Moulders ask us for a robot that lifts sprues and small parts out of an injection moulding press and lays them down beside it.
Today an operator opens the gate and does this by hand.

1. A three-axis take-out robot with a tool that can turn a quarter: it grips facing the moving mould half and lays down facing the floor. We plan 300 a year.
2. It stands on the fixed platen on four M12 bolts, 300 mm apart across the press and 170 mm apart toward the mould. The platen's mould-side edge lies 120 mm from the pattern's centre.
3. Payload is 3 kg with the gripper, its centre of mass up to 100 mm in front of the tool face.
4. The tool reaches 550 mm below the platen's top, 600 mm out from its edge, and 1,100 mm to the side of the bolt centre. While it travels, the tool flange stays 150 mm above the platen.
5. The lay-down point is chosen at the control for each job. Travel toward the moving half is at least 250 mm, and a setter can shorten it to 180 mm.
6. The mould waits no more than 3 s. One cycle every 15 s, three shifts.
7. Height above the platen at most 1.55 m, for the hall crane. Mass at most 210 kg.
8. Supply: 230 V single phase, 1 kVA; air at 0.49 MPa.
9. The press connects by EUROMAP 67. It must not close on the arm, even if the controller fails. A raised arm must not sink when air or power fails.
10. Existing grippers use four M6 screws on a 40 mm square, vacuum, grip air and an M8 sensor plug.
11. Works cost at most 7,000 euros.
12. We are a small machine builder. Our deburring drum takes nothing over 300 mm, and our assemblers do no fitting or shimming.

The designer's answer:

**Strokes from the mould opening**

The tool needs 550 mm below the platen, and its flange 150 mm above it. As it turns, the flange's corner hangs up to 46 mm below the tool's centre, so the stroke is 746 mm at least. I take 850 mm, to leave room for deeper moulds. Crosswise I take 300 mm. The traverse gets 1,300 mm, which carries the tool from 24 mm past the bolt centre to 1,276 mm on the other side.

**Which axes deserve a motor**

Only the lay-down point changes at the control. The other axes run between two ends.

| Choice | Taken | Weighed against it | Why it loses |
|---|---|---|---|
| Drives | servo traverse, air for the rest | three servos | two more motors, reducers and drives, and a brake for the vertical, against a 7,000 euro limit |
| Vertical | two stages, coupled by a belt | one-piece arm | guides end at 694 mm; plus 746 mm stroke and 116 mm of cable chain it stands 1,556 mm high, just over the limit. With 850 mm it stands 1,660 mm |
| Traverse drive | motor on the carriage, fixed open belt | motor at the beam's end | needs a belt loop with a return run and a second turning station. The price is 2.6 kg of motor and reducer riding along |
| Beam | aluminium extrusion, 42 kg | steel tube 200 x 100 x 6, 52 kg | rail pads must be welded on and machined, and it has no grooves for boxes and trays |

**Moving 63 kg sideways, and stopping it**

Carriage, slide, arm and payload come to about 63 kg, an estimate to be weighed. A 400 W servo with a 10:1 reducer drives a 20-tooth T10 pulley:

- Speed: 3,000 rpm / 10 x 200 mm = 1,000 mm/s.
- Rated force: 1.27 N m x 10 x 0.9 / 31.8 mm = 360 N. Peak is 1,070 N.
- Stopping from full speed in 30 mm: 63 x 1² / (2 x 0.03) = 1,050 N, so almost nothing is spare, and the weighed mass has to be put through this sum again.
- Reducer shaft: two belt runs at 700 N plus the peak make at most 2,470 N, against 3,000 N rated.

The limit switches lie 2 mm past the stroke. The plungers of the end absorbers begin 23 mm past it, and their steel collars stop the carriage at 35 mm. An emergency stop from full speed at the limit switch runs 9 mm into the plungers. Stroke, carriage, run-out, stops and belt tensioner together set the beam's 1,915 mm.

With the arm fully out, about 28 kg hangs 770 mm from the beam's centre. That is 212 N m, or 790 N a block on rails 134 mm apart; the blocks are rated 17.8 kN. The crosswise beam's own weight adds about a quarter.

**A dip in two stages**

A 40 mm cylinder with 425 mm stroke moves the middle stage. A belt round two pulleys on that stage, held by the slide on one run and by the arm on the other, moves the arm twice as far. The cylinder therefore carries the stage once and the loaded arm twice: (7 + 2 x 7.6) x 9.81 = 218 N. At 0.49 MPa its rod side lifts 517 N, and it holds the load down to about 0.2 MPa.

At the end of the dip the absorber takes ½ x 37 kg x 0.7² = 9 J of motion, plus (616 + 218) N x 12 mm of absorber stroke = 10 J of push and weight. It is rated 30 J. Rubber would give much of that back as a bounce.

**Keeping the arm out of the mould**

A spring pushes a latch pin under a catch when its air goes. A pressure valve vents it below 0.35 MPa, before the arm can sink. The catch sits on the arm itself, so it also holds if the belt breaks. The "mould area free" relay is fed by switches over wires, not through the controller.

**Crosswise stroke and wrist**

A 25 mm cylinder gives 200 N or more. Its stop block bolts on at 50 mm steps, for strokes from 300 to 150 mm, and the absorber's thread sets what lies between.

The wrist uses a 32 mm compact cylinder, a link and a lever. At the ends of the swing the lever arm is 16 mm, so the push gives 394 N x 16 mm = 6.3 N m and the return 5.4 N m. Holding 3 kg at 118 mm from the pivot takes 3.5 N m.

**Standing on four bolts**

With the carriage out, 63 kg x 9.81 x 1.26 m = 780 N m reaches the foot, and the beam adds 42 kg x 9.81 x 0.64 m = 260 N m. Two side plates of 6 x 290 mm see about 6 MPa, so stiffness rules. A gusset carries the beam out to 935 mm, and the carriage's middle overhangs it by only 323 mm.

**Pieces at 300 a year**

| Pieces | Material | Process | What it asks |
|---|---|---|---|
| Base | S235 | laser, weld, grind | windows for the torch; both seats ground after welding |
| Beams, middle stage, arm | 6063-T6 | extrude, saw, machine | constant sections |
| Carriage tower | A356 | sand-cast, mill | draft of 2° outside and 1° inside; 20 mm back wall |
| Carriage and slide plates, drive and belt brackets, mounts | 6061-T6 | mill from plate | edge holes in a jig |
| Stop dog, catch, axles | C45 | mill or turn | catch hardened |
| Wrist link | phosphor bronze | mill | runs on plain pins |
| Boxes, trays, covers | DC01, mostly 2 mm | laser, bend | long open edges chamfered 0.3 mm, as the drum cannot take them |
| Hood; two end caps | ABS | vacuum-form; mould | hood needs only a cheap tool |

Main joints have two 8 mm dowels pressed into one piece. The other has a reamed hole and a slot, so nobody fits a pitch.

**Lines and bought parts**

Guides, motor, reducer, belts, toothed pulleys, cylinders, valves and switches are bought. Three cable chains follow the axes; the last feeds the hollow arm, which the lines leave just above the wrist. Valves ride on the slide, close to their cylinders. The control box hangs behind the beam.

**Assembly and service**

Weld and grind the base, bolt on the beam, fit rails and anchors. Drop the drive into the carriage and thread the belt. Bolt the crosswise beam to the tower. Build the telescope on a bench and screw it to that beam's guide blocks. Then cylinders, wrist, chains, boxes and lines, and covers last. One screw tensions each belt. Four screws free the hood, six the box lid.

**Check against the brief**

1. Quarter turn: met, 90° between solid stops.
2. Platen bolts: met. The holes lie 300 x 170 mm apart, and the foot ends 100 mm from their centre, the platen at 120 mm. At rest a bolt sees 1,040 / 0.6 + 265 / 0.34 = 2.5 kN; an M12 of class 8.8 has a proof load of about 49 kN.
3. Payload: held at rest and turned, met. When 3 kg is lifted out, the tool leaves its stop above 6.3 / (3 x 0.118) − 9.8 = 8 m/s², so the lift's inlet throttle is set to keep the start below that: to be tested. At the end of the dip the tool slows at about 41 m/s², so a 1 kg gripper at 118 mm already asks 6.0 of the 6.3 N m. For heavier ones the end of the dip is missed: they may leave their stop for a moment. A second throttle must be switched in (0.7² − 0.27²) / (2 x 3) = 0.07 m before the absorber and slow the stage to √(2 x 3 x 0.012) = 0.27 m/s, which keeps the tool at 6 m/s² in both: to be tested. The whole dip at that speed would take 1.6 s, too long for the mould's 3 s. The throttle's valve, and a switch point that moves with the dip's stop, have to be worked out.
4. Reach: met. 633 mm down, 684 mm out, 1,276 mm sideways; the flange clears by 170 mm at the lowest point of its swing.
5. Lay-down point: met along the traverse, missed in height and crosswise, which follow stops that a setter moves. Is a table set to those stops enough for the buyer? If not, the lift needs a servo with a brake and the crosswise stroke one without, whose sizes and costs have to be worked out. Settable stroke: met, 300 to 150 mm.
6. Mould time: planned at 2.6 s, which leaves 0.4 s of the 3 s to grip and to slow the dip; full cycle about 7 s. Both, and life at this duty, to be tested.
7. Height: met, 1,366 mm. Mass: estimated at 180 kg, to be weighed.
8. Supply: air met, as all forces above are taken at 0.49 MPa. Power is not shown: at peak force and full speed the servo gives 1,070 N x 1 m/s = 1,070 W, so the controller holds acceleration to 360 N / 63 kg = 5.7 m/s², which keeps the motor at its rated 400 W. The 24 V supply adds up to 60 W. With losses and power factor, the draw has to be worked out against 1 kVA, then measured.
9. EUROMAP 67, wired release and latch: met; the latch to be tested with failing air.
10. Gripper interface: met, four M6 holes on a 40 mm square, two 4 mm air lines and an M8 socket.
11. Cost: not costed; the parts list must be priced against 7,000 euros before release. One servo, air axes, a vacuum-formed hood and bent sheet serve it.
12. Shop limits: assembly without fitting or shimming is met by dowel slots. Deburring is not shown yet: the 0.3 mm chamfers are specified, but have still to be drawn in the model.

Trade-offs that stay open: an emergency stop near a beam end takes most of its 1,050 N off the short belt run, which has 700 N and so goes slack. A drive fault at full speed brings 31 J + 1,070 N x 12 mm = 44 J to the beam's end, too much for a small rubber buffer or a single 30 J absorber. So each end has two absorbers, side by side in a stop block 64 mm wide; they also catch the carriage if the slack belt jumps teeth. To keep that run taut, the belt's tension or the braking force must be set anew, within the reducer's 3,000 N; then the emergency stop and the absorbers need a test. The traverse has no holding brake: a power cut at full speed brings at worst 31 J to the two absorbers. After a power cut, air stays trapped in the cylinders and must be bled by hand. An arm off its latch could then drop, so the cylinder lines need throttled vent valves that are worked from clear of the arm. Until then safe bleeding is missed: where the valves sit, how their hoses run and how slowly the arm sinks have to be worked out.

The model below has neither the vent valves nor the second throttle, and no servo on the lift or the crosswise stroke. The first two hold up its release, and the third waits for the buyer's answer.

design.py (build123d, millimetres) builds the pieces and their assembly, and ends with product, the parts list, where each made piece names the folder of its shop programs. Its other words: bodies: what moves as one, the first standing still; joins: how the copies of a body hold; joints: a tree, each at 0 in the pose drawn; stops: copies that meet at the end of a range; loops: pins that close a linkage; couples: gears, screws, belts and cables; cables: drawn only; order: each copy with the way it comes from, and how far; show: about six seconds of the product at work; stands: false if it is held, hung or bolted down; mounted: what a wall, door or bench holds; edge: stands at a table's edge; carries: the load of its use; yearly: how many are made in a year; spec: the ratings, loads, sizes and flows of such a product; drives: what moves each axis; tools: tool points with their payload; unit: two parts of one bought reducer or screw. Part 1 of 5:

FILE: design.py
"""Three-axis take-out robot for an injection moulding press: servo traverse, air crosswise stroke, telescopic air arm, air wrist."""

import math
from collections import defaultdict
from contextlib import contextmanager
from functools import cache

from build123d import *


UP, DOWN, FRONT, BACK, LEFT, RIGHT = (0, 0, 1), (0, 0, -1), (0, -1, 0), (0, 1, 0), (-1, 0, 0), (1, 0, 0)
CUT, KEEP = Mode.SUBTRACT, Mode.INTERSECT


def grid(us, vs):
    return [(u, v) for u in us for v in vs]


def pair(apart, middle=0):
    return (middle - apart / 2, middle + apart / 2)


def row(count, pitch, middle=0):
    return [middle + (k - (count - 1) / 2) * pitch for k in range(count)]


def around(centres, pattern):
    return [(a + u, b + v) for a, b in centres for u, v in pattern]


def slope(degrees):
    return math.tan(math.radians(degrees))


# Metric screws: pitch, clearance hole (ISO 273), counterbore, head of ISO 4762 and of ISO 7380
PITCH = {3: 0.5, 4: 0.7, 5: 0.8, 6: 1, 8: 1.25, 10: 1.5}
CLEAR = {3: 3.4, 4: 4.5, 5: 5.5, 6: 6.6, 8: 9, 10: 11}
SINK = {4: 8, 5: 10, 6: 11, 8: 15}
CAP_HEAD = {3: 5.5, 4: 7, 5: 8.5, 6: 10, 8: 13, 10: 16}
BUTTON_HEAD = {4: 7.6, 5: 9.5, 6: 10.5, 8: 14}
LARGE_WASHER = {5: (5.3, 15, 1.2), 6: (6.4, 18, 1.6)}  # ISO 7093
KEY_SIZE = {3: 2.5, 4: 3, 5: 4, 6: 5, 8: 6, 10: 8}
BUTTON_KEY = {4: 2.5, 5: 3, 6: 4, 8: 5}
ROD_THREAD, SHOCK_THREAD, PANEL_THREAD, GLAND_THREAD, SOCKET_THREAD = (10, 1.25), (14, 1.5), (12, 1), (16, 1.5), (22, 1.5)
LIFT_THREAD, SIGNAL_THREAD = (12, 1.25), (8, 1)
PORT = (9.73, 0.907)  # G1/8
DOWEL, DOWEL_L, DOWEL_DEEP, PRESS = 8, 20, 12, 0.02  # pins are m6, and their pressed seats are reamed undersize
DOWEL_SLOT_W, DOWEL_FLOAT = DOWEL + 0.02, 2  # a slot takes up the error of the pitch, and the growth of aluminium against steel
SLOT_OPEN, SLOT_LIP, SLOT_W, SLOT_DEEP = 8, 4.5, 16, 12.2  # profile groove 8
SHEET, END_PLATE_T, BRACKET_T = 2, 3, 5
CLINCH_HOLE, COVER_HOLE, HOOD_HOLE = 5.4, 5.2, 7  # for clinch nuts M4; wide holes take up the scatter of bending and forming
GROMMET = {"Box": (30, 24, 37, SHEET), "Arm": (22, 18, 26, 5), "Post": (22, 18, 26, 6)}  # hole, bore, flange, wall
DRAFT = 2
LEAD_IN = 0.5
EDGE_BREAK = 0.3  # chamfer on the open cut edges of plates, trays and covers that are too large to tumble

# Profile rails of sizes 20 and 15
GUIDE = {
    20: dict(rail_h=17.5, waist=14.6, screw=5, hole=6, head=9.5, sink=8.5, high=30, gap=4.6, wide=44, long=77.5, steel=50.5, along=36, across=32, deep=6),
    15: dict(rail_h=15, waist=11, screw=4, hole=4.5, head=7.5, sink=5.3, high=28, gap=4.3, wide=34, long=61.4, steel=39.4, along=26, across=26, deep=5),
}
RAIL_PITCH = 60

# T10 belts on pulleys of 20 teeth
TOOTH_PITCH, TOOTH_H, TOOTH_ROOT, TOOTH_TIP, BELT_BACK = 10, 2.5, 5.3, 3.5, 2
GROOVE_W, GROOVE_DEEP = 5.6, 2.6
TAKE_UP = 5  # each way, at the sliding end of each belt
PULLEY_TEETH, PULLEY_R, PULLEY_FLANGE = 20, 30.9, 68
PULLEY_TURN = 360 / (PULLEY_TEETH * TOOTH_PITCH)  # degrees for each mm of belt
BELT_R = PULLEY_R + BELT_BACK
BEARING_BORE, BEARING_LAND, BEARING_D, BEARING_W = 15, 19.2, 28, 7  # 6902
BEARING_SEAT = BEARING_D - 0.02  # N7
SPACER_T, AXLE_HEAD_D, AXLE_HEAD_T, AXLE_SINK, AXLE_PLAY, SLEEVE_BORE = 2, 19, 4, 9, 0.1, 15.2

# Strokes
TRAVERSE_IN, TRAVERSE_OUT = 190, 1110
LIMIT_PAST, RUN_OUT = 2, 35  # from each end of the stroke to its limit switch and to its stop collars; the servo brakes from full speed in 30
TRAVERSE_ENDS = (-TRAVERSE_IN - RUN_OUT, TRAVERSE_OUT + RUN_OUT)
KICK_STROKE, LIFT_STROKE, FLIP_STROKE, LATCH_STROKE = 300, 425, 35, 10

# Base
FOOT_W, FOOT_L, FOOT_T, FOOT_HOLE = 200, 350, 19.5, 13.5
FOOT_BOLTS = grid(pair(170), pair(300))  # M12 into the press platen
COLUMN_W, COLUMN_BACK, COLUMN_FRONT, COLUMN_H, WALL_T = 140, 155, -135, 261, 6
BELLY = [(COLUMN_FRONT, 0), (COLUMN_FRONT, 96, 60), (-640, 152, 1700), (-935, 244)]
BELLY_T, BELLY_INSET = 4, 6
WEBS_Y = (146, -100)
FLANGE_AT, FLANGE_T, FLANGE_Y = Vector(0, 0, FOOT_T + COLUMN_H), 14.5, (-945, 165)
FLANGE_BOLTS = grid(pair(172), row(8, 150, -385))
FLANGE_WINDOW, FLANGE_WINDOWS_Y = (80, 180), (20, -250, -500)
FLANGE_DOWELS = grid([-86], (65, -835))

# Traverse beam
BEAM_AT, BEAM_W, BEAM_H, BEAM_Y = FLANGE_AT + (0, 0, FLANGE_T), 200, 105, (-1595, 320)
BEAM_TOP, BEAM_DECK, BEAM_SLOTS = BEAM_AT.Z + BEAM_H, 12, (47, 85)
BEAM_END_TOP, BEAM_END_LOW = grid(pair(82), [98]), grid(pair(174), [14])
RAILS_X, RAIL_SEAT, TRAVERSE_RAIL_L, TRAVERSE_RAIL_Y = pair(134), 1, 1700, -625
BELT_X, BELT_W, ANCHOR_H = -27, 25, 24
ANCHOR_W, ANCHOR_L, GRIP_T, GRIP_WAIST, GRIP_PINCH = 68, 80, 5, 30, 0.1
BELT_CHANNEL = BELT_W + 0.3  # its walls locate the belt's edges
ANCHOR_LAND = ANCHOR_H + BELT_BACK - GRIP_PINCH  # the grip plate comes down on metal
ANCHORS = [Location((BELT_X, 240, BEAM_TOP)), Location((BELT_X, -1480, BEAM_TOP), (0, 0, 180))]
GRIP_SCREWS, ANCHOR_SLOTS = grid(pair(50), pair(64, ANCHOR_L / 2)), grid(pair(50), [ANCHOR_L / 2])
TENSION_AT, TENSION_T, TENSION_Z, TENSION_SCREWS = Vector(BELT_X, -1576, BEAM_TOP), 14, 13, grid(pair(44), [0])
FLAG_W, FLAG_L, FLAG_T, FLAG_SCREWS = 10, 60, 3, grid([0], pair(40))
SWITCHES = {"home": (0, -255), "outside": (26, -255), "limit out": (94, -283), "limit in": (94, -186)}  # in the carriage, each with one flag
FLAG_SHIFTS = {"home": 0, "limit out": -TRAVERSE_OUT - LIMIT_PAST - FLAG_L / 2, "limit in": TRAVERSE_IN + LIMIT_PAST + FLAG_L / 2}
FLAGS = [(SWITCHES[name][0], SWITCHES[name][1] + shift) for name, shift in FLAG_SHIFTS.items()]
ZONE_FROM, ZONE_W, ZONE_L, ZONE_SCREWS = 480, 16, 700, grid([0], row(4, 220))  # the stretch of the traverse where the arm is outside the press
ZONE_AT = Vector(SWITCHES["outside"][0], SWITCHES["outside"][1] - ZONE_FROM - ZONE_L / 2, BEAM_TOP)
NOSE_AT, NOSE_T, NOSE_KNEE, NOSE_ANGLE, NOSE_SLOPE, NOSE_SCREW, CAP_LAP = BEAM_AT + (0, BEAM_Y[0], 0), 2, (-66, 58), 56, 68, 40, 6

# Carriage
CARRIAGE_AT, CARRIAGE_W, CARRIAGE_L, CARRIAGE_T = Vector(35, 0, BEAM_TOP - RAIL_SEAT + GUIDE[20]["high"]), 290, 295, 16
DECK_Z = CARRIAGE_AT.Z + CARRIAGE_T
TRAVERSE_BLOCKS = grid(RAILS_X, (-64, -235))
BUFFER_D, BUFFER_H, BUFFER_STUD = 20, 20, 18
STOP_W, STOP_L, STOP_H, STOP_SCREWS, STOP_X, STOP_Z = 64, 57, 48, grid([0], row(3, 18, 28.5)), 52, 37
STOP_REACH, STOP_SHOCKS = 38, grid(pair(38), [0])  # the collars stand so far before the block, which clears the rails' ends
STOPS = [Location((STOP_X, STOP_REACH - TRAVERSE_ENDS[0], BEAM_TOP)), Location((STOP_X, -CARRIAGE_L - TRAVERSE_ENDS[1] - STOP_REACH, BEAM_TOP), (0, 0, 180))]
SENSOR_W, SENSOR_TAIL, SENSOR_NOSE, SENSOR_SCREWS = 18, 8, 31, grid(pair(10.5), [0])
SENSOR_GAP, BARREL_L = 3, 60
IDLER_D, IDLER_W, BELT_PRESS = 60, 28, 0.4  # the idlers press on the taut belt
DRIVE_AT, DRIVE_T, DRIVE_FOOT, MOTOR_Z = Vector(BELT_X + IDLER_W / 2 + SPACER_T, -140, DECK_Z), 12, 20, 60
IDLERS = grid(pair(2 * BELT_R + IDLER_D), [BEAM_TOP + ANCHOR_H + BELT_BACK - BELT_PRESS + IDLER_D / 2 - DECK_Z])
DRIVE_SCREWS, DRIVE_DOWELS = grid([25], (*pair(154), *pair(90))), grid([25], pair(40))
MOTOR_W, MOTOR_L, MOTOR_SPIGOT, MOTOR_SCREWS, SHAFT_D = 60, 86, 50, grid(pair(49.5), pair(49.5)), 14  # a 60 mm servo flange: four holes on a 70 mm circle
REDUCER_W, REDUCER_L, OUTPUT_D = 62, 71, 16  # its output flange has the motor's spigot and bolt circle
UPRIGHT_AT, UPRIGHT_H, UPRIGHT_T = Vector(CARRIAGE_AT.X, -15, DECK_Z), 293, 20
CHEEK = [(-254, 0), (-228, 92, 120), (-165, 162), (-116, 228, 80), (-110, UPRIGHT_H)]
UPRIGHT_SCREWS = [*grid(pair(268), [-45]), *grid(pair(267), [-120]), *grid((-110, -25, 85), [-10])]
UPRIGHT_DOWELS = grid((-55, 115), [-10])
SIDE_PORT, BACK_PORT, PORT_D, PORT_LIP = (-62, 42), (35, 45), 44, 2  # cable ways
HOOD_AT, HOOD_T, HOOD_PLAY = Vector(CARRIAGE_AT.X, -100, DECK_Z + 2), 2.7, 0.1
HOOD_HALF = CARRIAGE_W / 2 + (HOOD_AT.Y - UPRIGHT_AT.Y) * slope(DRAFT) + HOOD_PLAY
HOOD_SHOULDER = [(20, 289.5), (-52, 287, 35), (-85, 222, 80), (-168, 125, 120), (-186, -20, 100), (-186, -110)]  # formed long, so that the thin corner is trimmed off
HOOD_CROWN, CROWN_HALF, CROWN_BLEND = [(20, 302), (-100, 298, 75), (-217, 58, 24), (-196, 28, 12), (-196, -110)], 100, 6.5
HOOD_HEM = [(-159, -20), (-122, 83, 120), (-58, 150, 200), (0, 224, 80), (0, 320)]
HOOD_SCREWS = [(-137, 72), (-17, 232)]

# Crosswise beam
CROSS_AT, CROSS_D, CROSS_H, CROSS_X, CROSS_FACE, CROSS_WALL = Vector(0, UPRIGHT_AT.Y, 603), 60, 150, (-990, 180), 10, 5
CROSS_BOLTS, CROSS_DOWELS = grid(row(3, 90, CARRIAGE_AT.X), pair(76)), grid(pair(90, CARRIAGE_AT.X), [38])
CROSS_RAILS_Z, CROSS_RAIL_L, CROSS_RAIL_X = pair(114), 860, -545
CROSS_END_SCREWS, CROSS_STOCK = grid(pair(26), [0]), 1
TIP_AT, TIP_T, TIP_L = CROSS_AT + (CROSS_X[0], CROSS_D / 2, 0), 2, 35

# Slide
SLIDE_W, SLIDE_T, SLIDE_Z = 186, 15, (-113, 97)
SLIDE_AT = CROSS_AT + (-470, -GUIDE[15]["high"] - SLIDE_T, 0)
CROSS_BLOCKS, LIFT_BLOCKS = grid(pair(136), CROSS_RAILS_Z), grid([0], (-68, 52))
STRIKER_Z, KICK_SENSOR_Z, COVER_SCREWS = -12, -87, grid([SLIDE_T / 2], CROSS_RAILS_Z)
KICK_STOP_AT, KICK_STOP_W, KICK_STOP_H, KICK_STOP_SCREWS = CROSS_AT + (-960, 0, STRIKER_Z), 30, 48, grid([0], pair(46))
KICK_SETTINGS = grid(range(0, 151, 50), [0])  # strokes of 300 to 150; the shock absorber's thread sets what lies between
KICK_FLAG_AT = Vector(SLIDE_AT.X - (SLIDE_W + SENSOR_W) / 2, SLIDE_AT.Y + SLIDE_T / 2 + SENSOR_NOSE + SENSOR_GAP, CROSS_AT.Z - CROSS_H / 2)
KICK_FLAG_W, KICK_FLAG_L, KICK_FLAG_SET, KICK_FLAG_SCREWS = 24, 42, 2, grid([0], (18, 33))
COVER_D, COVER_CORNER, COVER_Z, COVER_PEAK = 141, 21, (-121, 80), 122
SHOCK_L, SHOCK_NOSE, SHOCK_Y = 100, 12, SLIDE_AT.Y + SLIDE_T / 2
STOP_COLLAR_D, STOP_COLLAR_L, STRIKER_STUD = 17, 20, 12
JOINT_L = 46

# Round air cylinders: barrel, end caps, body less stroke, nose thread and length, rod and its thread, body and flats of the floating joint
KICK_BORE, LIFT_BORE = 25, 40
CYLINDER = {
    KICK_BORE: dict(tube=26.5, cap=30, dead=64, nose=(22, 1.5), nose_l=22, rod=10, end=ROD_THREAD, joint=(26, 17)),
    LIFT_BORE: dict(tube=42, cap=45, dead=90, nose=(30, 2), nose_l=26, rod=16, end=LIFT_THREAD, joint=(31, 19)),
}
CAP_L, ROD_NECK, ROD_END, NOSE_NUT_T, REED_BACK = 18, 6, 22, 8, 32

# Telescopic arm
STAGE_W, STAGE_D, STAGE_L = 44, 30, 825
STAGE_AT = Vector(SLIDE_AT.X, SLIDE_AT.Y - GUIDE[20]["high"] - STAGE_D / 2, 420)
STAGE_FOOT_SCREWS, STAGE_CAP_SCREWS, STAGE_FOOT_T, STAGE_CAP_T = grid(pair(34), pair(16)), grid(pair(34), [0]), 15, 5
LIFT_RAIL_L, LIFT_RAIL_Z, ARM_RAIL_L, ARM_RAIL_Z = 700, 400, 660, 410
ARM_PULLEYS_Z, ARM_PULLEY_W, ARM_BELT_W = (35, 785), 20, 16
ARM_BELT_Y = STAGE_AT.Y - STAGE_D / 2 - SPACER_T - ARM_PULLEY_W / 2
LIFT_AT, LIFT_MOUNT_W, LIFT_MOUNT_T, LIFT_MOUNT_SCREWS = Vector(-525, -88, 510), 62, 16, grid(pair(46), [-8])
LIFT_MOUNT_SINK, LIFT_CLAMP_Z = 8.5, 30
LIFT_PORT_TURN, HOSE_TIE_Z = -50, 945
CLAMP_W, CLAMP_L, CLAMP_T, CLAMP_LUG, CLAMP_SCREWS = 38, 80, 6, 10, grid(pair(29), pair(40))  # each clamp holds eight teeth
UP_SHOCK_X = -498
DOG_AT, DOG_T, DOG_W = Vector(STAGE_AT.X - STAGE_W / 2, STAGE_AT.Y - 2, 1160), 8, 24  # set forward, so that its screw heads pass the lift cylinder
DOG_SCREWS, DOG_SETTINGS = grid([0], row(3, 25)), grid([0], range(-100, 26, 25))  # the lower settings shorten the dip
LATCH_AT, LATCH_W, LATCH_L, LATCH_SCREWS = Vector(-427, SLIDE_AT.Y, 538), 29, 33, [(-10, -10), (10, 10)]
ARM_W, ARM_D, ARM_L, ARM_WALL, ARM_BACK = 44, 40, 889, 5, 6
ARM_AT = Vector(SLIDE_AT.X, STAGE_AT.Y - STAGE_D / 2 - GUIDE[15]["high"] - ARM_D / 2, 361)
ARM_BLOCKS, ARM_PORTS_Z = grid([0], (604, 764)), (94, 800)
ARM_CLAMP_Z, ARM_CLAMP_SCREWS, BELT_LUG_H = 709, grid([0], row(4, 20)), BELT_R - ARM_W / 2 + CLAMP_LUG
TENSIONER_Z, TENSIONER_SCREWS, DRAW_SCREW = ARM_CLAMP_Z - CLAMP_L - 2 * TAKE_UP, grid([0], pair(50)), [(15, 10)]
CATCH_AT, CATCH_W, CATCH_H, CATCH_SCREWS = ARM_AT + (ARM_W / 2, 0, 184), 16, 56, grid([0], row(3, 20, 28))
BLADE_T, BLADE_H, BLADE_REACH, RAMP_DEEP, RAMP_ANGLE = 12, 25, 66, 12, 30
CATCH_L, CATCH_SINK = LATCH_AT.X + BLADE_T / 2 - CATCH_AT.X, 7
ARM_SENSOR_AT = Vector(ARM_AT.X - ARM_W / 2 - FLAG_T - SENSOR_GAP - SENSOR_NOSE, ARM_BELT_Y - CLAMP_W / 2 - BRACKET_T, 710)
ARM_FLAG_AT = Vector(ARM_AT.X - ARM_W / 2, ARM_SENSOR_AT.Y - SENSOR_W / 2, ARM_SENSOR_AT.Z - 18)
STALK_AT, STALK_W, STALK_SCREWS = Vector(-508, ARM_SENSOR_AT.Y, LIFT_AT.Z - LIFT_MOUNT_T), 18, grid([0], (8, 41))
FACING_T, FACING_L, FACING_SCREWS = 3, 770, grid([0], row(4, 240, -385))

# Wrist
WRIST_W, WRIST_L, WRIST_SCREWS, WRIST_PORTS_Z = 45, 68, grid(pair(34), pair(34)), (9, 59)
ADAPTER_T, TONGUE_SCREWS, TOOL_PORTS, TOOL_SOCKET = 12, grid([0], (12, 30)), grid([44], pair(34)), (44, 0)
WRIST_AT = ARM_AT - (0, 0, ADAPTER_T + WRIST_L)
LEVER, LINK_L, LINK_T, LINK_PIN, PIVOT_D, FORK_GAP, SIDE_PLAY = 16, 24, 6, 6, 8, 24.6, 0.3
OVERTRAVEL = FLIP_STROKE / 2 - LEVER  # the piston still presses when the flip plate lies on either stop
PIVOT_AT, PIVOT_LAND = WRIST_AT + (-LEVER, 0, -66 - OVERTRAVEL), 10
EARS_W, EAR_GAP = FORK_GAP - 2 * SIDE_PLAY, LINK_T + 2 * SIDE_PLAY
CLEVIS_W, CLEVIS_H, LINK_EYE = 16, 19, LINK_PIN + 0.05
TOOL_X, TOOL_W, TOOL_T, TOOL_HOLES = (-45, 39), 60, 8, grid(pair(40, -3), pair(40))

# Valve box
BOX_AT, BOX_W, BOX_D, BOX_H, FLOOR_T = Vector(-620, -30, 694), 175, 135, 326, 12
FLOOR_SCREWS = grid((68, 92, 116), [-FLOOR_T / 2])
BOX_FRONT_SCREWS, BOX_BACK_SCREWS = grid((15, 120), [16]), grid((20, 150), [-FLOOR_T / 2])
BOX_SIDE_SCREWS, BOX_TOP_SCREWS = grid((12, 74, 127), [-FLOOR_T / 2]), grid((25, 145), (14, BOX_D - 14))
KICK_AT, KICK_MOUNT_T, KICK_MOUNT_SCREWS = Vector(-474, CROSS_AT.Y + CROSS_D / 2, 715), 12, grid([6], pair(32))
ROD_ANCHOR_AT = Vector(KICK_AT.X + CYLINDER[KICK_BORE]["nose_l"] + ROD_NECK + ROD_END - 10 + JOINT_L, KICK_AT.Y, CROSS_AT.Z + CROSS_H / 2)
ROD_ANCHOR_T, ROD_ANCHOR_FOOT, ROD_ANCHOR_SCREWS, HOME_SHOCK = 15, 10, grid((31, 55), [0]), (28, 12)
KNOBS, PRESSURE_SWITCHES = [(32, 304), (60, 304), (60, 275)], grid([19], (279, 247))
FRONT_GROMMET, SIDE_GROMMET, NOTCH_W, NOTCH_H = (72, 94), (28, 62), 38, 54
VALVES_AT, VALVE_SCREWS, SILENCERS, VALVE_PITCH = BOX_AT + (34, SHEET, 174), grid([0], pair(80)), grid([11], pair(40, -19)), 18
STATIONS = dict(zip(("latch", "vacuum", "grip", "flip", "kick", "lift"), row(6, VALVE_PITCH)))
LATCH_VALVE_AT, LATCH_VALVE_SCREWS = BOX_AT + (60, BOX_D - SHEET, 110), grid(pair(28), [0])
EJECTOR_AT, EJECTOR_SCREWS = BOX_AT + (110, BOX_D - SHEET, 150), grid(pair(40), [0])
JUNCTION_AT, JUNCTION_SIZE, JUNCTION_POSTS = BOX_AT + (BOX_W - SHEET, 80, 247), (80, 120), grid(pair(70), pair(110))
BOARD_T, POST_H, POST_HOLE = 1.6, 8, 4.2

# Cable chains: link pitch, height, width, bend radius, and the screws of their end brackets
CHAIN = {"large": dict(pitch=46, high=32, wide=50, radius=75, screws=grid([32], pair(24))), "small": dict(pitch=36, high=22, wide=34, radius=50, screws=grid([28], pair(13)))}
CHAIN_SIDE, CHAIN_FLOOR, CHAIN_END_L, CHAIN_PLAY = 5, 3, 42, 0.3
TRAVERSE_CHAIN_AT, KICK_CHAIN_AT = Vector(220, -205, 485), BOX_AT + (-8, 101, CHAIN["small"]["high"] / 2)
LIFT_CHAIN_AT = Vector(-413, ARM_AT.Y - ARM_D / 2 + CHAIN["small"]["high"] / 2, 1262)
TRAVERSE_CHAIN_SPAN, KICK_CHAIN_SPAN, LIFT_CHAIN_SPAN = 500, 190, -444  # from the moving pin to the fixed one, toward the bend
TRAY_AT, TRAY_W, TRAY_Y = Vector(TRAVERSE_CHAIN_AT.X, 0, TRAVERSE_CHAIN_AT.Z - 2 * CHAIN["large"]["radius"] - CHAIN["large"]["high"] / 2), 64, (-1430, -420)
TRAY_BRACKETS_Y = row(3, 460, -920)
SHELF_AT, SHELF_SCREWS = CARRIAGE_AT + (CARRIAGE_W / 2, -173, CARRIAGE_T / 2), grid(pair(26), [0])
CROSS_TRAY_AT = Vector(0, CROSS_AT.Y + CROSS_D, KICK_CHAIN_AT.Z - 2 * CHAIN["small"]["radius"] - CHAIN["small"]["high"] / 2)
CROSS_TRAY_X, CROSS_TRAY_SCREWS = (-975, -100), grid(row(4, 270, -535), [-20])
POST_AT, POST_T, POST_SCREWS = Vector(LIFT_CHAIN_AT.X, SLIDE_AT.Y, 689), 6, [(-11, 0), (11, 0), (0, -60)]
POST_W, POST_D, POST_Z, POST_PORT = 50, 25, (-70, 310), (0, BOX_AT.Z + SIDE_GROMMET[1] - POST_AT.Z)  # stock channel

# Control box and air supply
CABINET_AT, CABINET_D, CABINET_L, CABINET_H = Vector(108, 25, 120), 196, 560, 280
CABINET_BOLTS = grid(pair(400), [BEAM_AT.Z + z - CABINET_AT.Z for z in BEAM_SLOTS])
SIDE_RIM, ROOF_RIM, LID_LIP, LID_PLAY, LID_SCREWS = 22, 14, 20, 1, grid(pair(CABINET_L - 28), (30, 140, 250))
SEAL_W, SEAL_T, SEAL_GAP = 10, 3, 2
SERVO_DRIVE, SERVO_DRIVE_SCREWS = (-215, 125), grid([0], pair(170))
DIN_RAILS, DIN_RAIL_L, DIN_RAIL_SCREWS = grid([-100], (195, 75)), 150, grid(pair(134), [0])
BREAKER, STOP_RELAY, GUARD_RELAY, CONTACTOR = around(DIN_RAILS[:1], grid((-2, 29, 53, -44), [0]))
SUPPLY, FILTER, EARTH_BLOCK = around(DIN_RAILS[1:], grid((-33, 12, 45), [0]))
BOX_EARTH, BEAM_EARTH, PROPS = (-10, 137), (-5, 240), grid((-230, 115), [16])
MAIN_BOARD, MAIN_SIZE, MAIN_POSTS = (125, 120), (220, 180), grid(row(3, 105), row(3, 85))
GLANDS, MAINS_GLAND = grid(row(4, 35, 112), [230]), (80, 38)
STOP_BUTTON, SOCKETS = (160, 230), {"pendant": (155, 170), "fence": (155, 120)}
MAIN_SWITCH, MAIN_SWITCH_HOLE, MAIN_SWITCH_SCREWS = (150, 55), 10.5, grid(pair(36), pair(36))
PRESS_SOCKET, PRESS_WINDOW, PRESS_SCREWS = (75, 215), (76, 46), grid(pair(92), pair(42))  # housing size A32, for EUROMAP 67
FAN, FAN_SCREWS = (80, 110), grid(pair(50), pair(50))
REGULATOR_AT, REGULATOR_SCREWS = Vector(BEAM_W / 2, -635, BEAM_AT.Z + BEAM_SLOTS[0]), grid(pair(64), [0])


# ---------------------------------------------------------------- features


def spots(way, at=(0, 0, 0), pattern=((0, 0),)):
    """Places on a face that looks along way. The pattern runs along the two other axes, in the order x, y, z."""
    across = [k for k in range(3) if k != max(range(3), key=lambda i: abs(tuple(way)[i]))]
    axes = [Vector(RIGHT), Vector(BACK), Vector(UP)]
    side = axes[across[0]] - Vector(way) * axes[across[0]].dot(Vector(way))
    return [Location(Plane(Vector(at) + axes[across[0]] * u + axes[across[1]] * v, side, way)) for u, v in pattern]


def spot(way, at=(0, 0, 0)):
    return spots(way, at)[0]


def stand(at, x, z):
    return Location(Plane(at, x, z))


def moved(places, inner):
    return [place * one for place in places for one in inner]


def slab(xs, ys, zs, mode=Mode.ADD):
    with Locations((min(xs), min(ys), min(zs))):
        Box(*(max(s) - min(s) for s in (xs, ys, zs)), align=Align.MIN, mode=mode)


def oblong(us, vs, radius=0):
    return [(u, v, radius) for u, v in ((us[0], vs[0]), (us[1], vs[0]), (us[1], vs[1]), (us[0], vs[1]))]


def prism(axis, corners, span, mode=Mode.ADD):
    """A sketch of corners (u, v, radius), extruded along an axis."""
    plane, way = {"x": (Plane.YZ.offset(min(span)), RIGHT), "y": (Plane.XZ.offset(-min(span)), BACK), "z": (Plane.XY.offset(min(span)), UP)}[axis]
    with BuildSketch(plane) as sketch:
        Polygon(*[corner[:2] for corner in corners], align=None)
        for u, v, *radius in corners:
            if radius and radius[0]:
                fillet(sketch.vertices().sort_by_distance((u, v, 0))[0], radius[0])
    extrude(sketch.sketch, amount=max(span) - min(span), dir=way, mode=mode)


def beside(line, by):
    """The line of corners that runs parallel to another, on its left."""
    heads = [math.atan2(b[1] - a[1], b[0] - a[0]) for a, b in zip(line, line[1:])]
    corners = []
    for (u, v, *radius), before, after in zip(line, [heads[0], *heads], [*heads, heads[-1]]):
        turn = math.remainder(after - before, math.tau)
        reach, head = by / math.cos(turn / 2), before + turn / 2
        corners.append((u - reach * math.sin(head), v + reach * math.cos(head), *(r - math.copysign(1, turn) * by for r in radius)))
    return corners


def folded(middle, thick):
    """The section of a sheet that is bent along a middle line, with an inside radius of one thickness."""
    line = [middle[0], *((u, v, 1.5 * thick) for u, v in middle[1:-1]), middle[-1]]
    return beside(line, thick / 2) + beside(line, -thick / 2)[::-1]


def rod(d, span, places=None, mode=Mode.ADD):
    with Locations(*moved(places or [Location()], [Pos(0, 0, sum(span) / 2)])):
        Cylinder(d / 2, max(span) - min(span), mode=mode)


def hexagon(flats, span):
    prism("z", [(flats / math.sqrt(3) * math.cos(k * math.pi / 3), flats / math.sqrt(3) * math.sin(k * math.pi / 3)) for k in range(6)], span)


def turned(outline, mode=Mode.ADD):
    """A half section (radius, z), revolved about z."""
    with BuildSketch(Plane.XZ) as sketch:
        Polygon(*outline, align=None)
    revolve(sketch.sketch, Axis.Z, mode=mode)


def drilled(d, depth, places):
    rod(d, (-depth, 0), places, CUT)


def tapped(size, depth, places):
    """A blind thread, with three pitches of core hole under it."""
    drilled(size, depth, places)
    drilled(round(size - PITCH[size] + 0.01, 1), depth + 3 * PITCH[size], places)


def reamed(d, depth, places):
    """A hole to H7 with a lead-in."""
    drilled(d, depth, places)
    with Locations(*moved(places, [Pos(0, 0, -LEAD_IN / 2)])):
        Cone(d / 2, d / 2 + LEAD_IN, LEAD_IN, mode=CUT)


def counterbored(size, depth, sink, places):
    drilled(CLEAR[size], depth, places)
    drilled(SINK[size], sink, places)


def slotted(width, each_way, depth, places):
    """Slots along each place's y."""
    with BuildSketch(*map(Plane, places)) as sketch:
        SlotCenterToCenter(2 * each_way, width, rotation=90)
    extrude(sketch.sketch, amount=-depth, mode=CUT)


def dowel_seats(depth, places):
    """Seats for two pins of the mating piece: a reamed hole locates, and a slot that points at it clocks."""
    hole, slot = places
    reamed(DOWEL, depth, [hole])
    for width, deep, taper in ((DOWEL_SLOT_W, depth, 0), (DOWEL_SLOT_W + 2 * LEAD_IN, LEAD_IN, 45)):
        with BuildSketch(Plane(slot.position, slot.position - hole.position, Plane(slot).z_dir)) as sketch:
            SlotCenterToCenter(2 * DOWEL_FLOAT, width)
        extrude(sketch.sketch, amount=-deep, taper=taper, mode=CUT)


def t_slot(face, middle, inward):
    """Corners (depth, across) of a groove 8 in a face."""
    half = [(face, SLOT_OPEN / 2), (face + inward * SLOT_LIP, SLOT_OPEN / 2), (face + inward * SLOT_LIP, SLOT_W / 2), (face + inward * SLOT_DEEP, SLOT_W / 2, 1)]
    return [(d, middle + a, *r) for d, a, *r in half] + [(d, middle - a, *r) for d, a, *r in half[::-1]]


def rail_holes(length, middle=0):
    return row(int((length - 14) // RAIL_PITCH) + 1, RAIL_PITCH, middle)


def block_holes(size, centres):
    """The screws of guide blocks that run along the pattern's second axis."""
    return around(centres, grid(pair(GUIDE[size]["across"]), pair(GUIDE[size]["along"])))


def belt_grooves(count, width, place, depth=GROOVE_DEEP):
    """Pockets that take the teeth of a belt along the place's y."""
    with BuildSketch(Plane(place)) as sketch:
        with Locations(*grid([0], row(count, TOOTH_PITCH))):
            SlotCenterToCenter(width, GROOVE_W)
    extrude(sketch.sketch, amount=-depth, mode=CUT)


def cheek_spots(points, out=0.0, sides=(-1, 1)):
    """Places on the upright's drafted cheeks, from points (y, z) of the product."""
    lean = math.radians(DRAFT)
    return [spot((side * math.cos(lean), -math.sin(lean), 0), (UPRIGHT_AT.X + side * (CARRIAGE_W / 2 + (y - UPRIGHT_AT.Y) * slope(DRAFT)), y, z)) * Pos(0, 0, out) for side in sides for y, z in points]


def hood_spots(out):
    return cheek_spots(around([(HOOD_AT.Y, HOOD_AT.Z)], HOOD_SCREWS), out)


def on_nose(along, out=0.0):
    """A point (y, z) on the inside of the sloping cap, measured down from its knee."""
    c, s = math.cos(math.radians(NOSE_ANGLE)), math.sin(math.radians(NOSE_ANGLE))
    return (NOSE_KNEE[0] - along * c - out * s, NOSE_KNEE[1] - along * s + out * c)


def nose_spot(out):
    return spot((0, -math.sin(math.radians(NOSE_ANGLE)), math.cos(math.radians(NOSE_ANGLE))), (0, *on_nose(NOSE_SCREW, out)))


ANCHOR_SCREWS = moved([ANCHORS[0] * Pos(0, TAKE_UP, 0), ANCHORS[1]], spots(UP, pattern=ANCHOR_SLOTS))  # the belt pulls the inner anchor's slot ends against its screws
CHEEK_BUFFER = cheek_spots([(UPRIGHT_AT.Y - 12, CROSS_AT.Z + STRIKER_Z)], sides=[-1])
STOP_SHOCK_SEAT = spots(FRONT, (0, 0, STOP_Z), STOP_SHOCKS)
KICK_SHOCK_SEAT = spots(RIGHT, (KICK_STOP_W / 2, SHOCK_Y - CROSS_AT.Y, 0))
UP_SHOCK_SEAT = spots(UP, (UP_SHOCK_X - STAGE_AT.X, SHOCK_Y - STAGE_AT.Y, 0))
DOWN_SHOCK_SEAT = spots(UP, (-DOG_W / 2, SHOCK_Y - DOG_AT.Y, DOG_W / 2))
HOME_SHOCK_SEAT = spots(LEFT, pattern=[HOME_SHOCK])
KICK_ROD_SEAT = spots(LEFT, (0, 0, KICK_AT.Z - ROD_ANCHOR_AT.Z))
LIFT_ROD_SEAT = spots(UP, (LIFT_AT.X - STAGE_AT.X, LIFT_AT.Y - STAGE_AT.Y, 0))
PANEL_SCREWS = around([SERVO_DRIVE], SERVO_DRIVE_SCREWS) + around(DIN_RAILS, DIN_RAIL_SCREWS)
END_SCREWS = around([PRESS_SOCKET], PRESS_SCREWS) + around([FAN], FAN_SCREWS)

# ---------------------------------------------------------------- base and traverse beam


@cache
def make_foot_plate():
    with BuildPart() as foot:
        prism("z", oblong(pair(FOOT_W), pair(FOOT_L), 20), (0, FOOT_T))
        drilled(FOOT_HOLE, FOOT_T, spots(DOWN, pattern=FOOT_BOLTS))
    return foot.part


@cache
def make_side_plate():
    with BuildPart() as side:
        prism("x", [(COLUMN_BACK, COLUMN_H), (COLUMN_BACK, 0), *BELLY, (BELLY[-1][0], COLUMN_H)], pair(WALL_T))
    return side.part


@cache
def make_web_plate():
    with BuildPart() as web:
        slab(pair(COLUMN_W - 2 * WALL_T), pair(WALL_T), (0, COLUMN_H))
    return web.part


@cache
def make_belly_plate():
    with BuildPart() as belly:
        prism("x", beside(BELLY, -BELLY_INSET) + beside(BELLY, -BELLY_INSET - BELLY_T)[::-1], pair(COLUMN_W - 2 * WALL_T))
    return belly.part


@cache
def make_flange_plate():
    with BuildPart() as flange:
        prism("z", oblong(pair(BEAM_W), FLANGE_Y, 10), (0, FLANGE_T))
        for y in FLANGE_WINDOWS_Y:  # windows for the welding torch
            prism("z", oblong(pair(FLANGE_WINDOW[0]), pair(FLANGE_WINDOW[1], y), 20), (0, FLANGE_T), CUT)
        drilled(CLEAR[10], FLANGE_T, spots(DOWN, pattern=FLANGE_BOLTS))
        reamed(DOWEL - PRESS, FLANGE_T, spots(UP, (0, 0, FLANGE_T), FLANGE_DOWELS))
    return flange.part


@cache
def traverse_extrusion():
    with BuildPart() as bar:
        prism("y", oblong(pair(BEAM_W), (0, BEAM_H), 1), BEAM_Y)
        roof = BEAM_H - BEAM_DECK
        prism("y", oblong(pair(74), (8, roof), 3), BEAM_Y, CUT)  # three chambers
        for side in (-1, 1):
            prism("y", [(side * x, z, 1) for x, z in ((45, 8), (75, 8), (75, 28), (82, 28), (82, roof), (45, roof))], BEAM_Y, CUT)
            for z in BEAM_SLOTS:
                prism("y", t_slot(side * BEAM_W / 2, z, -side), BEAM_Y, CUT)
    return bar.part


@cache
def make_traverse_beam():
    here = [Pos(-BEAM_AT)]
    with BuildPart() as beam:
        add(traverse_extrusion())
        for x in RAILS_X:  # seats with a shoulder for the size 20 rails
            slab(pair(20.1, x), BEAM_Y, (BEAM_H - RAIL_SEAT, BEAM_H), CUT)
        drilled(5, BEAM_DECK, spots(UP, (0, 0, BEAM_H), grid(RAILS_X, rail_holes(TRAVERSE_RAIL_L, TRAVERSE_RAIL_Y))))
        drilled(8, BEAM_DECK, moved(here, moved(STOPS, spots(UP, pattern=STOP_SCREWS))))
        drilled(6, BEAM_DECK, moved(here, ANCHOR_SCREWS + spots(UP, TENSION_AT, TENSION_SCREWS)))
        tapped(4, 7, spots(UP, (0, 0, BEAM_H), around(FLAGS, FLAG_SCREWS)) + spots(UP, ZONE_AT - BEAM_AT, ZONE_SCREWS))
        tapped(4, 11, spots(RIGHT, (BEAM_W / 2, CABINET_AT.Y, CABINET_AT.Z - BEAM_AT.Z), [BEAM_EARTH]))
        tapped(10, 19, spots(DOWN, pattern=FLANGE_BOLTS))
        reamed(DOWEL, DOWEL_DEEP, spots(DOWN, pattern=FLANGE_DOWELS[:1]))
        slotted(DOWEL_SLOT_W, DOWEL_FLOAT, DOWEL_DEEP, spots(DOWN, pattern=FLANGE_DOWELS[1:]))
        tapped(5, 12, spots(FRONT, (0, BEAM_Y[0], 0), BEAM_END_TOP) + spots(BACK, (0, BEAM_Y[1], 0), BEAM_END_TOP + BEAM_END_LOW))
    return beam.part


@cache
def make_beam_end_plate():
    with BuildPart() as plate:
        prism("y", oblong(pair(BEAM_W), (0, BEAM_H), 2), (0, END_PLATE_T))
        drilled(CLEAR[5], END_PLATE_T, spots(FRONT, pattern=BEAM_END_TOP + BEAM_END_LOW))
    return plate.part


def dome(line, half, edge, wall):
    """A forming tool's shape, grown by the wall: a side line (y, z) that is open toward +y, flanks with draft, and rounded edges."""
    side = beside(line, -wall)
    back, low = line[0][0], side[-1][1]
    if line[-1][0] == back:  # a cup
        side = [(back, side[0][1]), *side[1:-1], (back, low)]
    else:  # open underneath too
        side = [(back, side[0][1]), *side[1:], (back, low)]
    with BuildPart() as body:
        prism("x", side, pair(4 * half))
        flank = [(half + wall + y * slope(DRAFT), y) for y in (-400, 50)]
        prism("z", flank + [(-x, y) for x, y in flank[::-1]], (-200, 400), KEEP)
        rims = [e for face in body.faces() if abs(face.normal_at().X) > 0.9 for e in face.edges()]
        fillet([e for e in rims if e.center().Y < back - 0.01 and e.center().Z > low + 0.01], edge + wall)
    return body.part


@cache
def nose_shape(wall):
    tip, back = on_nose(NOSE_SLOPE), 2 * CAP_LAP
    return dome([(back, BEAM_H + 2.5), (-24, BEAM_H + 1.2, 14), (*NOSE_KNEE, 150), (*tip, 7), (back, tip[1] - (back - tip[0]) * slope(DRAFT))], BEAM_W / 2 + 2, 6, wall)


@cache
def make_sloping_cap():
    with BuildPart() as cap:
        add(nose_shape(NOSE_T))
        add(nose_shape(0), mode=CUT)
        slab(pair(2 * BEAM_W), (CAP_LAP, 50), (-50, 200), CUT)
        drilled(CLEAR[5], NOSE_T, [nose_spot(NOSE_T)])
    return cap.part


@cache
def make_cap_bracket():
    knee, half = on_nose(14, -BRACKET_T / 2), BRACKET_T / 2
    with BuildPart() as bracket:
        prism("x", folded([(-half, BEAM_H - 1), (-half, knee[1]), knee, on_nose(NOSE_SCREW + 10, -half)], BRACKET_T), pair(100))
        drilled(CLEAR[5], BRACKET_T, spots(BACK, pattern=BEAM_END_TOP))
        drilled(5, BRACKET_T, [nose_spot(0)])
    return bracket.part


@cache
def make_stop_block():
    with BuildPart() as block:
        prism("x", [(0, 0), (STOP_L, 0), (STOP_L, STOP_H, 2), (0, STOP_H, 2)], pair(STOP_W))
        counterbored(8, STOP_H, 15, spots(UP, (0, 0, STOP_H), STOP_SCREWS))
        drilled(SHOCK_THREAD[0], STOP_L, STOP_SHOCK_SEAT)
    return block.part


@cache
def make_belt_anchor():
    with BuildPart() as anchor:
        prism("z", oblong(pair(ANCHOR_W), (0, ANCHOR_L), 3), (0, ANCHOR_LAND))
        slab(pair(BELT_CHANNEL), (0, ANCHOR_L), (ANCHOR_H, ANCHOR_LAND), CUT)
        belt_grooves(ANCHOR_L // TOOTH_PITCH, BELT_W, Pos(0, ANCHOR_L / 2, ANCHOR_LAND), ANCHOR_LAND - ANCHOR_H + GROOVE_DEEP)
        tapped(5, 13, spots(UP, (0, 0, ANCHOR_LAND), GRIP_SCREWS))
        slotted(CLEAR[6], TAKE_UP, ANCHOR_LAND, spots(DOWN, pattern=ANCHOR_SLOTS))
        tapped(6, 19, spots(BACK, (0, ANCHOR_L, TENSION_Z)))
    return anchor.part


@cache
def make_grip_plate():
    with BuildPart() as plate:
        prism("z", oblong(pair(ANCHOR_W), (0, ANCHOR_L), 3), (0, GRIP_T))
        for side in (-1, 1):  # room for the anchor's washers
            prism("z", oblong((side * GRIP_WAIST / 2, side * ANCHOR_W), pair(32, ANCHOR_L / 2), 3), (0, GRIP_T), CUT)
        drilled(CLEAR[5], GRIP_T, spots(DOWN, pattern=GRIP_SCREWS))
    return plate.part


@cache
def make_tension_block():
    with BuildPart() as block:
        prism("z", oblong(pair(ANCHOR_W), pair(TENSION_T), 2), (0, ANCHOR_H))
        drilled(CLEAR[6], ANCHOR_H, spots(DOWN, pattern=TENSION_SCREWS))
        drilled(CLEAR[6], TENSION_T, spots(BACK, (0, TENSION_T / 2, TENSION_Z)))
    return block.part


def flag_strip(width, length, holes):
    with BuildPart() as flag:
        prism("z", oblong(pair(width), pair(length), 2), (0, FLAG_T))
        drilled(CLEAR[4], FLAG_T, spots(DOWN, pattern=holes))
    return flag.part


@cache
def make_sensor_flag():
    return flag_strip(FLAG_W, FLAG_L, FLAG_SCREWS)


@cache
def make_zone_strip():
    return flag_strip(ZONE_W, ZONE_L, ZONE_SCREWS)


@cache
def make_chain_tray():
    wall = (TRAY_W - SHEET) / 2
    with BuildPart() as tray:
        prism("y", folded([(-wall, 20), (-wall, -SHEET / 2), (wall, -SHEET / 2), (wall, 20)], SHEET), TRAY_Y)
        drilled(CLINCH_HOLE, SHEET, spots(UP, (0, TRAVERSE_CHAIN_AT.Y - TRAVERSE_CHAIN_SPAN, 0), [(v, u) for u, v in CHAIN["large"]["screws"]]))
    return tray.part


@cache
def make_tray_bracket():
    half, heights = BRACKET_T / 2, [BEAM_AT.Z + z - TRAY_AT.Z + SHEET for z in BEAM_SLOTS]
    with BuildPart() as bracket:
        prism("y", folded([(half, heights[1] + 12), (half, -half), (TRAY_AT.X - BEAM_W / 2 + TRAY_W / 2 - 6, -half)], BRACKET_T), pair(60))
        drilled(CLEAR[6], BRACKET_T, spots(LEFT, pattern=grid([0], heights)))
    return bracket.part


# ---------------------------------------------------------------- carriage


@cache
def make_carriage_plate():
    drive, upright = DRIVE_AT - CARRIAGE_AT, UPRIGHT_AT - CARRIAGE_AT
    with BuildPart() as plate:
        half = CARRIAGE_W / 2
        prism("z", [(-half, 0, 4), (-half, -CARRIAGE_L, 22), (half, -CARRIAGE_L, 22), (half, 0, 4)], (0, CARRIAGE_T))
        prism("z", oblong(pair(IDLER_W + 4, BELT_X - CARRIAGE_AT.X), pair(196, drive.Y), 7), (0, CARRIAGE_T), CUT)  # the belt rises through here
        counterbored(5, CARRIAGE_T, 5.5, spots(UP, (-CARRIAGE_AT.X, 0, CARRIAGE_T), block_holes(20, TRAVERSE_BLOCKS)))
        counterbored(6, CARRIAGE_T, 7, spots(DOWN, (0, upright.Y, 0), UPRIGHT_SCREWS))
        drilled(6, CARRIAGE_T, spots(UP, drive, DRIVE_SCREWS))
        reamed(DOWEL - PRESS, CARRIAGE_T, spots(UP, drive, DRIVE_DOWELS) + spots(UP, upright, UPRIGHT_DOWELS))
        drilled(PANEL_THREAD[0], CARRIAGE_T, spots(DOWN, (-CARRIAGE_AT.X, 0, 0), SWITCHES.values()))
        tapped(5, 11, spots(RIGHT, SHELF_AT - CARRIAGE_AT, SHELF_SCREWS))
    return plate.part


def upright_casting(stock=0):
    """Back wall, roof and two cheeks, drawn toward -y; stock is left on the back and underneath."""
    reach = CHEEK[0][0]
    with BuildPart() as room:
        with BuildSketch(Plane.XZ.offset(UPRIGHT_T)):
            with Locations((0, UPRIGHT_H - 15)):
                Rectangle(CARRIAGE_W - 2 * UPRIGHT_T, 2 * UPRIGHT_H, align=(Align.CENTER, Align.MAX))
        extrude(amount=-reach, taper=-1)
        fillet([e for e in room.edges() if e.center().Y > reach], 6)
    with BuildPart() as casting:
        flank = [(CARRIAGE_W / 2 + y * slope(DRAFT), y) for y in (reach - 10, stock)]
        prism("z", flank + [(-x, y) for x, y in flank[::-1]], (-20, UPRIGHT_H + 20))
        under = [(y, -stock / 2 - bool(stock) * (y - reach) * slope(1)) for y in (reach - 10, stock)]
        prism("x", under + [(y, UPRIGHT_H + y * slope(DRAFT)) for y in (stock, reach - 10)], pair(2 * CARRIAGE_W), KEEP)
        fillet([e for e in casting.edges() if e.center().Z > UPRIGHT_H - 20 and abs(e.tangent_at().Y) > 0.9], 16)
        prism("x", [(reach, -30), *CHEEK, (CHEEK[-1][0], UPRIGHT_H + 30), (reach - 30, UPRIGHT_H + 30), (reach - 30, -30)], pair(2 * CARRIAGE_W), CUT)
        add(room.part, mode=CUT)
    return casting.part


@cache
def make_carriage_upright():
    here = [Pos(-UPRIGHT_AT)]
    with BuildPart() as upright:
        add(upright_casting())
        tapped(6, 13, spots(DOWN, pattern=UPRIGHT_SCREWS))
        dowel_seats(DOWEL_DEEP, spots(DOWN, pattern=UPRIGHT_DOWELS))
        reamed(DOWEL - PRESS, DOWEL_DEEP, spots(BACK, CROSS_AT - UPRIGHT_AT, CROSS_DOWELS))
        drilled(8, UPRIGHT_T, spots(BACK, CROSS_AT - UPRIGHT_AT, CROSS_BOLTS))
        drilled(PORT_D, UPRIGHT_T, spots(BACK, pattern=[BACK_PORT]) + spots(RIGHT, (CARRIAGE_W / 2, 0, 0), [SIDE_PORT]))
        drilled(5, UPRIGHT_T, moved(here, hood_spots(0)))
        tapped(6, BUFFER_STUD + 2, moved(here, CHEEK_BUFFER))
    return upright.part


@cache
def hood_shape(wall):
    with BuildPart() as shape:
        add(dome(HOOD_SHOULDER, HOOD_HALF, 14, wall))
        add(dome(HOOD_CROWN, CROWN_HALF, 20, wall))
        back, low = HOOD_CROWN[0][0], HOOD_CROWN[-1][1]
        fillet([e for e in shape.edges(Select.NEW) if e.center().Y < back - 0.1 and e.center().Z > low + 1], CROWN_BLEND - wall)
    return shape.part


@cache
def hood_offcut():
    with BuildPart() as offcut:
        prism("x", [*HOOD_HEM, (50, HOOD_HEM[-1][1]), (50, HOOD_HEM[0][1])], pair(400))
    return offcut.part


@cache
def make_hood():
    with BuildPart() as hood:
        add(hood_shape(HOOD_T))
        slab(pair(400), (-300, 50), (-200, 0), CUT)
        add(hood_offcut(), mode=CUT)
        add(hood_shape(0), mode=CUT)
        drilled(HOOD_HOLE, HOOD_T + 2, moved([Pos(-HOOD_AT)], hood_spots(HOOD_T + 1)))
    return hood.part


@cache
def make_drive_bracket():
    with BuildPart() as bracket:
        prism("x", [(-86, 0), (86, 0), (86, 26, 8), (34, MOTOR_Z + 34, 12), (-34, MOTOR_Z + 34, 12), (-86, 26, 8)], (0, DRIVE_T))
        slab((0, 36), pair(172), (0, DRIVE_FOOT))
        reamed(MOTOR_SPIGOT, DRIVE_T, spots(RIGHT, (DRIVE_T, 0, MOTOR_Z)))
        counterbored(5, DRIVE_T, 5.5, spots(LEFT, (0, 0, MOTOR_Z), MOTOR_SCREWS))
        tapped(8, 16, spots(LEFT, pattern=IDLERS))
        drilled(CLEAR[6], DRIVE_FOOT, spots(DOWN, pattern=DRIVE_SCREWS))
        dowel_seats(DOWEL_DEEP, spots(DOWN, pattern=DRIVE_DOWELS))
    return bracket.part


@cache
def make_idler():  # seats for two 6902 bearings
    seat, rim = BEARING_SEAT / 2, IDLER_D / 2
    half = [(seat - 2, BEARING_W), (seat, BEARING_W), (seat, LEAD_IN), (seat + LEAD_IN, 0), (rim - LEAD_IN, 0), (rim, LEAD_IN)]
    with BuildPart() as idler:
        turned(half + [(r, IDLER_W - z) for r, z in half[::-1]])
    return idler.part


def axle_outline(wheel):
    """Outside of a headed axle for two 6902 bearings in a wheel of that width."""
    seat, head, neck = BEARING_BORE / 2, AXLE_HEAD_D / 2, SPACER_T + wheel + AXLE_PLAY
    return [(seat - LEAD_IN, 0), (seat, LEAD_IN), (seat, neck), (head, neck), (head, neck + AXLE_HEAD_T)]


@cache
def make_idler_axle():
    outline = axle_outline(IDLER_W)
    with BuildPart() as axle:
        turned([(CLEAR[8] / 2, 0), *outline, (CLEAR[8] / 2, outline[-1][1])])
    return axle.part


@cache
def make_pulley_axle():
    outline = axle_outline(ARM_PULLEY_W)
    top = outline[-1][1]
    with BuildPart() as axle:
        turned([(0, 0), *outline, (0, top)])
        counterbored(6, top, AXLE_SINK, spots(UP, (0, 0, top)))
    return axle.part


def sleeve(length):
    """Bears on the inner rings of 6902 bearings."""
    with BuildPart() as spacer:
        rod(AXLE_HEAD_D, (0, length))
        rod(SLEEVE_BORE, (0, length), mode=CUT)
    return spacer.part


@cache
def make_axle_spacer():
    return sleeve(SPACER_T)


@cache
def make_idler_sleeve():
    return sleeve(IDLER_W - 2 * BEARING_W)


@cache
def make_pulley_sleeve():
    return sleeve(ARM_PULLEY_W - 2 * BEARING_W)

@cache
def make_chain_shelf():
    half, pin = BRACKET_T / 2, TRAVERSE_CHAIN_AT - SHELF_AT - (0, 0, CHAIN["large"]["high"] / 2)
    with BuildPart() as shelf:
        prism("y", folded([(half, -CARRIAGE_T / 2), (half, pin.Z - half), (pin.X + 27, pin.Z - half)], BRACKET_T), pair(44))
        drilled(CLEAR[5], BRACKET_T, spots(LEFT, pattern=SHELF_SCREWS))
        drilled(4, BRACKET_T, spots(UP, pin, [(v, u) for u, v in CHAIN["large"]["screws"]]))
    return shelf.part


# ---------------------------------------------------------------- crosswise beam


@cache
def cross_extrusion():
    top, back = CROSS_H / 2 - CROSS_WALL, CROSS_D - CROSS_WALL
    with BuildPart() as bar:
        prism("x", oblong((-CROSS_STOCK, CROSS_D), pair(CROSS_H), 2), CROSS_X)
        prism("x", oblong((CROSS_FACE, back), (-top, -5), 2), CROSS_X, CUT)  # two chambers
        prism("x", [(y, z, 2) for y, z in ((CROSS_FACE, 5), (back, 5), (back, top), (43, top), (43, 58), (17, 58), (17, top), (CROSS_FACE, top))], CROSS_X, CUT)
        prism("x", [(y, z, *r) for z, y, *r in t_slot(CROSS_H / 2, CROSS_D / 2, -1)], CROSS_X, CUT)
    return bar.part


@cache
def make_crosswise_beam():
    with BuildPart() as beam:
        add(cross_extrusion())
        slab(CROSS_X, (-CROSS_STOCK, 0), pair(CROSS_H), CUT)  # one flat face for both rails and the upright
        drilled(4, CROSS_FACE, spots(FRONT, pattern=grid(rail_holes(CROSS_RAIL_L, CROSS_RAIL_X), CROSS_RAILS_Z)))
        drilled(CLEAR[8], CROSS_FACE, spots(FRONT, pattern=CROSS_BOLTS))
        drilled(SINK[8], CROSS_WALL, spots(BACK, (0, CROSS_D, 0), CROSS_BOLTS))  # the bolts go in through the back
        dowel_seats(CROSS_FACE, spots(FRONT, pattern=CROSS_DOWELS))
        drilled(6, CROSS_FACE, spots(FRONT, KICK_STOP_AT - CROSS_AT, around(KICK_SETTINGS, KICK_STOP_SCREWS)))
        drilled(5, CROSS_WALL, spots(BACK, CROSS_TRAY_AT - CROSS_AT, CROSS_TRAY_SCREWS))
        drilled(4, CROSS_WALL, spots(DOWN, KICK_FLAG_AT - CROSS_AT, KICK_FLAG_SCREWS))
        tapped(6, 12, spots(LEFT, TIP_AT - CROSS_AT))
        tapped(5, 12, spots(RIGHT, (CROSS_X[1], CROSS_D / 2, 0), CROSS_END_SCREWS))
    return beam.part


@cache
def make_crosswise_end_plate():
    with BuildPart() as plate:
        prism("x", oblong(pair(CROSS_D), pair(CROSS_H), 2), (0, END_PLATE_T))
        drilled(CLEAR[5], END_PLATE_T, spots(LEFT, pattern=CROSS_END_SCREWS))
    return plate.part


@cache
def tip_shape(wall):
    upper = [(2 * CAP_LAP, CROSS_H / 2 + 3), (12 - TIP_L, CROSS_H / 2 + 1.5, 20), (-TIP_L, 26, 120)]
    return dome(upper + [(y, -z, *r) for y, z, *r in upper[::-1]], CROSS_D / 2 + 2.5, 9, wall)


@cache
def make_tip_cap():
    with BuildPart() as cap:
        add(tip_shape(TIP_T))
        add(tip_shape(0), mode=CUT)
        slab(pair(200), (CAP_LAP, 50), pair(300), CUT)
        drilled(CLEAR[6], TIP_T, spots(FRONT, (0, -TIP_L - TIP_T, 0)))
    return cap.part


@cache
def make_kick_stop():
    with BuildPart() as stop:
        prism("x", [(0, -32), (0, 32), (-KICK_STOP_H, 32, 2), (-KICK_STOP_H, -32, 2)], pair(KICK_STOP_W))
        drilled(SHOCK_THREAD[0], KICK_STOP_W, KICK_SHOCK_SEAT)
        counterbored(6, KICK_STOP_H, 13, spots(FRONT, (0, -KICK_STOP_H, 0), KICK_STOP_SCREWS))
    return stop.part


@cache
def make_kick_flag():  # its upright leg faces the kick's home switch, and the slots set the gap
    half = SHEET / 2
    with BuildPart() as flag:
        prism("x", folded([(half, -KICK_FLAG_W), (half, -half), (KICK_FLAG_L, -half)], SHEET), pair(KICK_FLAG_W))
        slotted(CLEAR[4], KICK_FLAG_SET, SHEET, spots(UP, pattern=KICK_FLAG_SCREWS))
    return flag.part


@cache
def make_rod_anchor():  # takes the kick cylinder's rod and the shock absorber of its inner end
    top, (y, z) = KICK_AT.Z - ROD_ANCHOR_AT.Z + 14, HOME_SHOCK
    with BuildPart() as anchor:
        prism("y", [(0, 0), (66, 0), (66, ROD_ANCHOR_FOOT), (ROD_ANCHOR_T, ROD_ANCHOR_FOOT, 7), (ROD_ANCHOR_T, top, 2), (0, top, 2)], pair(30))
        slab((0, ROD_ANCHOR_T), (0, y + z), (0, 2 * z))
        drilled(ROD_THREAD[0], ROD_ANCHOR_T, KICK_ROD_SEAT)
        drilled(SHOCK_THREAD[0], ROD_ANCHOR_T, HOME_SHOCK_SEAT)
        drilled(CLEAR[6], ROD_ANCHOR_FOOT, spots(DOWN, pattern=ROD_ANCHOR_SCREWS))
    return anchor.part


@cache
def make_crosswise_tray():
    half = SHEET / 2
    with BuildPart() as tray:
        prism("x", folded([(half, -30), (half, -half), (50, -half), (50, 16)], SHEET), CROSS_TRAY_X)
        drilled(CLEAR[5], SHEET, spots(FRONT, pattern=CROSS_TRAY_SCREWS))
        drilled(CLINCH_HOLE, SHEET, spots(UP, (KICK_CHAIN_AT.X - KICK_CHAIN_SPAN, KICK_CHAIN_AT.Y - CROSS_TRAY_AT.Y, 0), CHAIN["small"]["screws"]))
    return tray.part
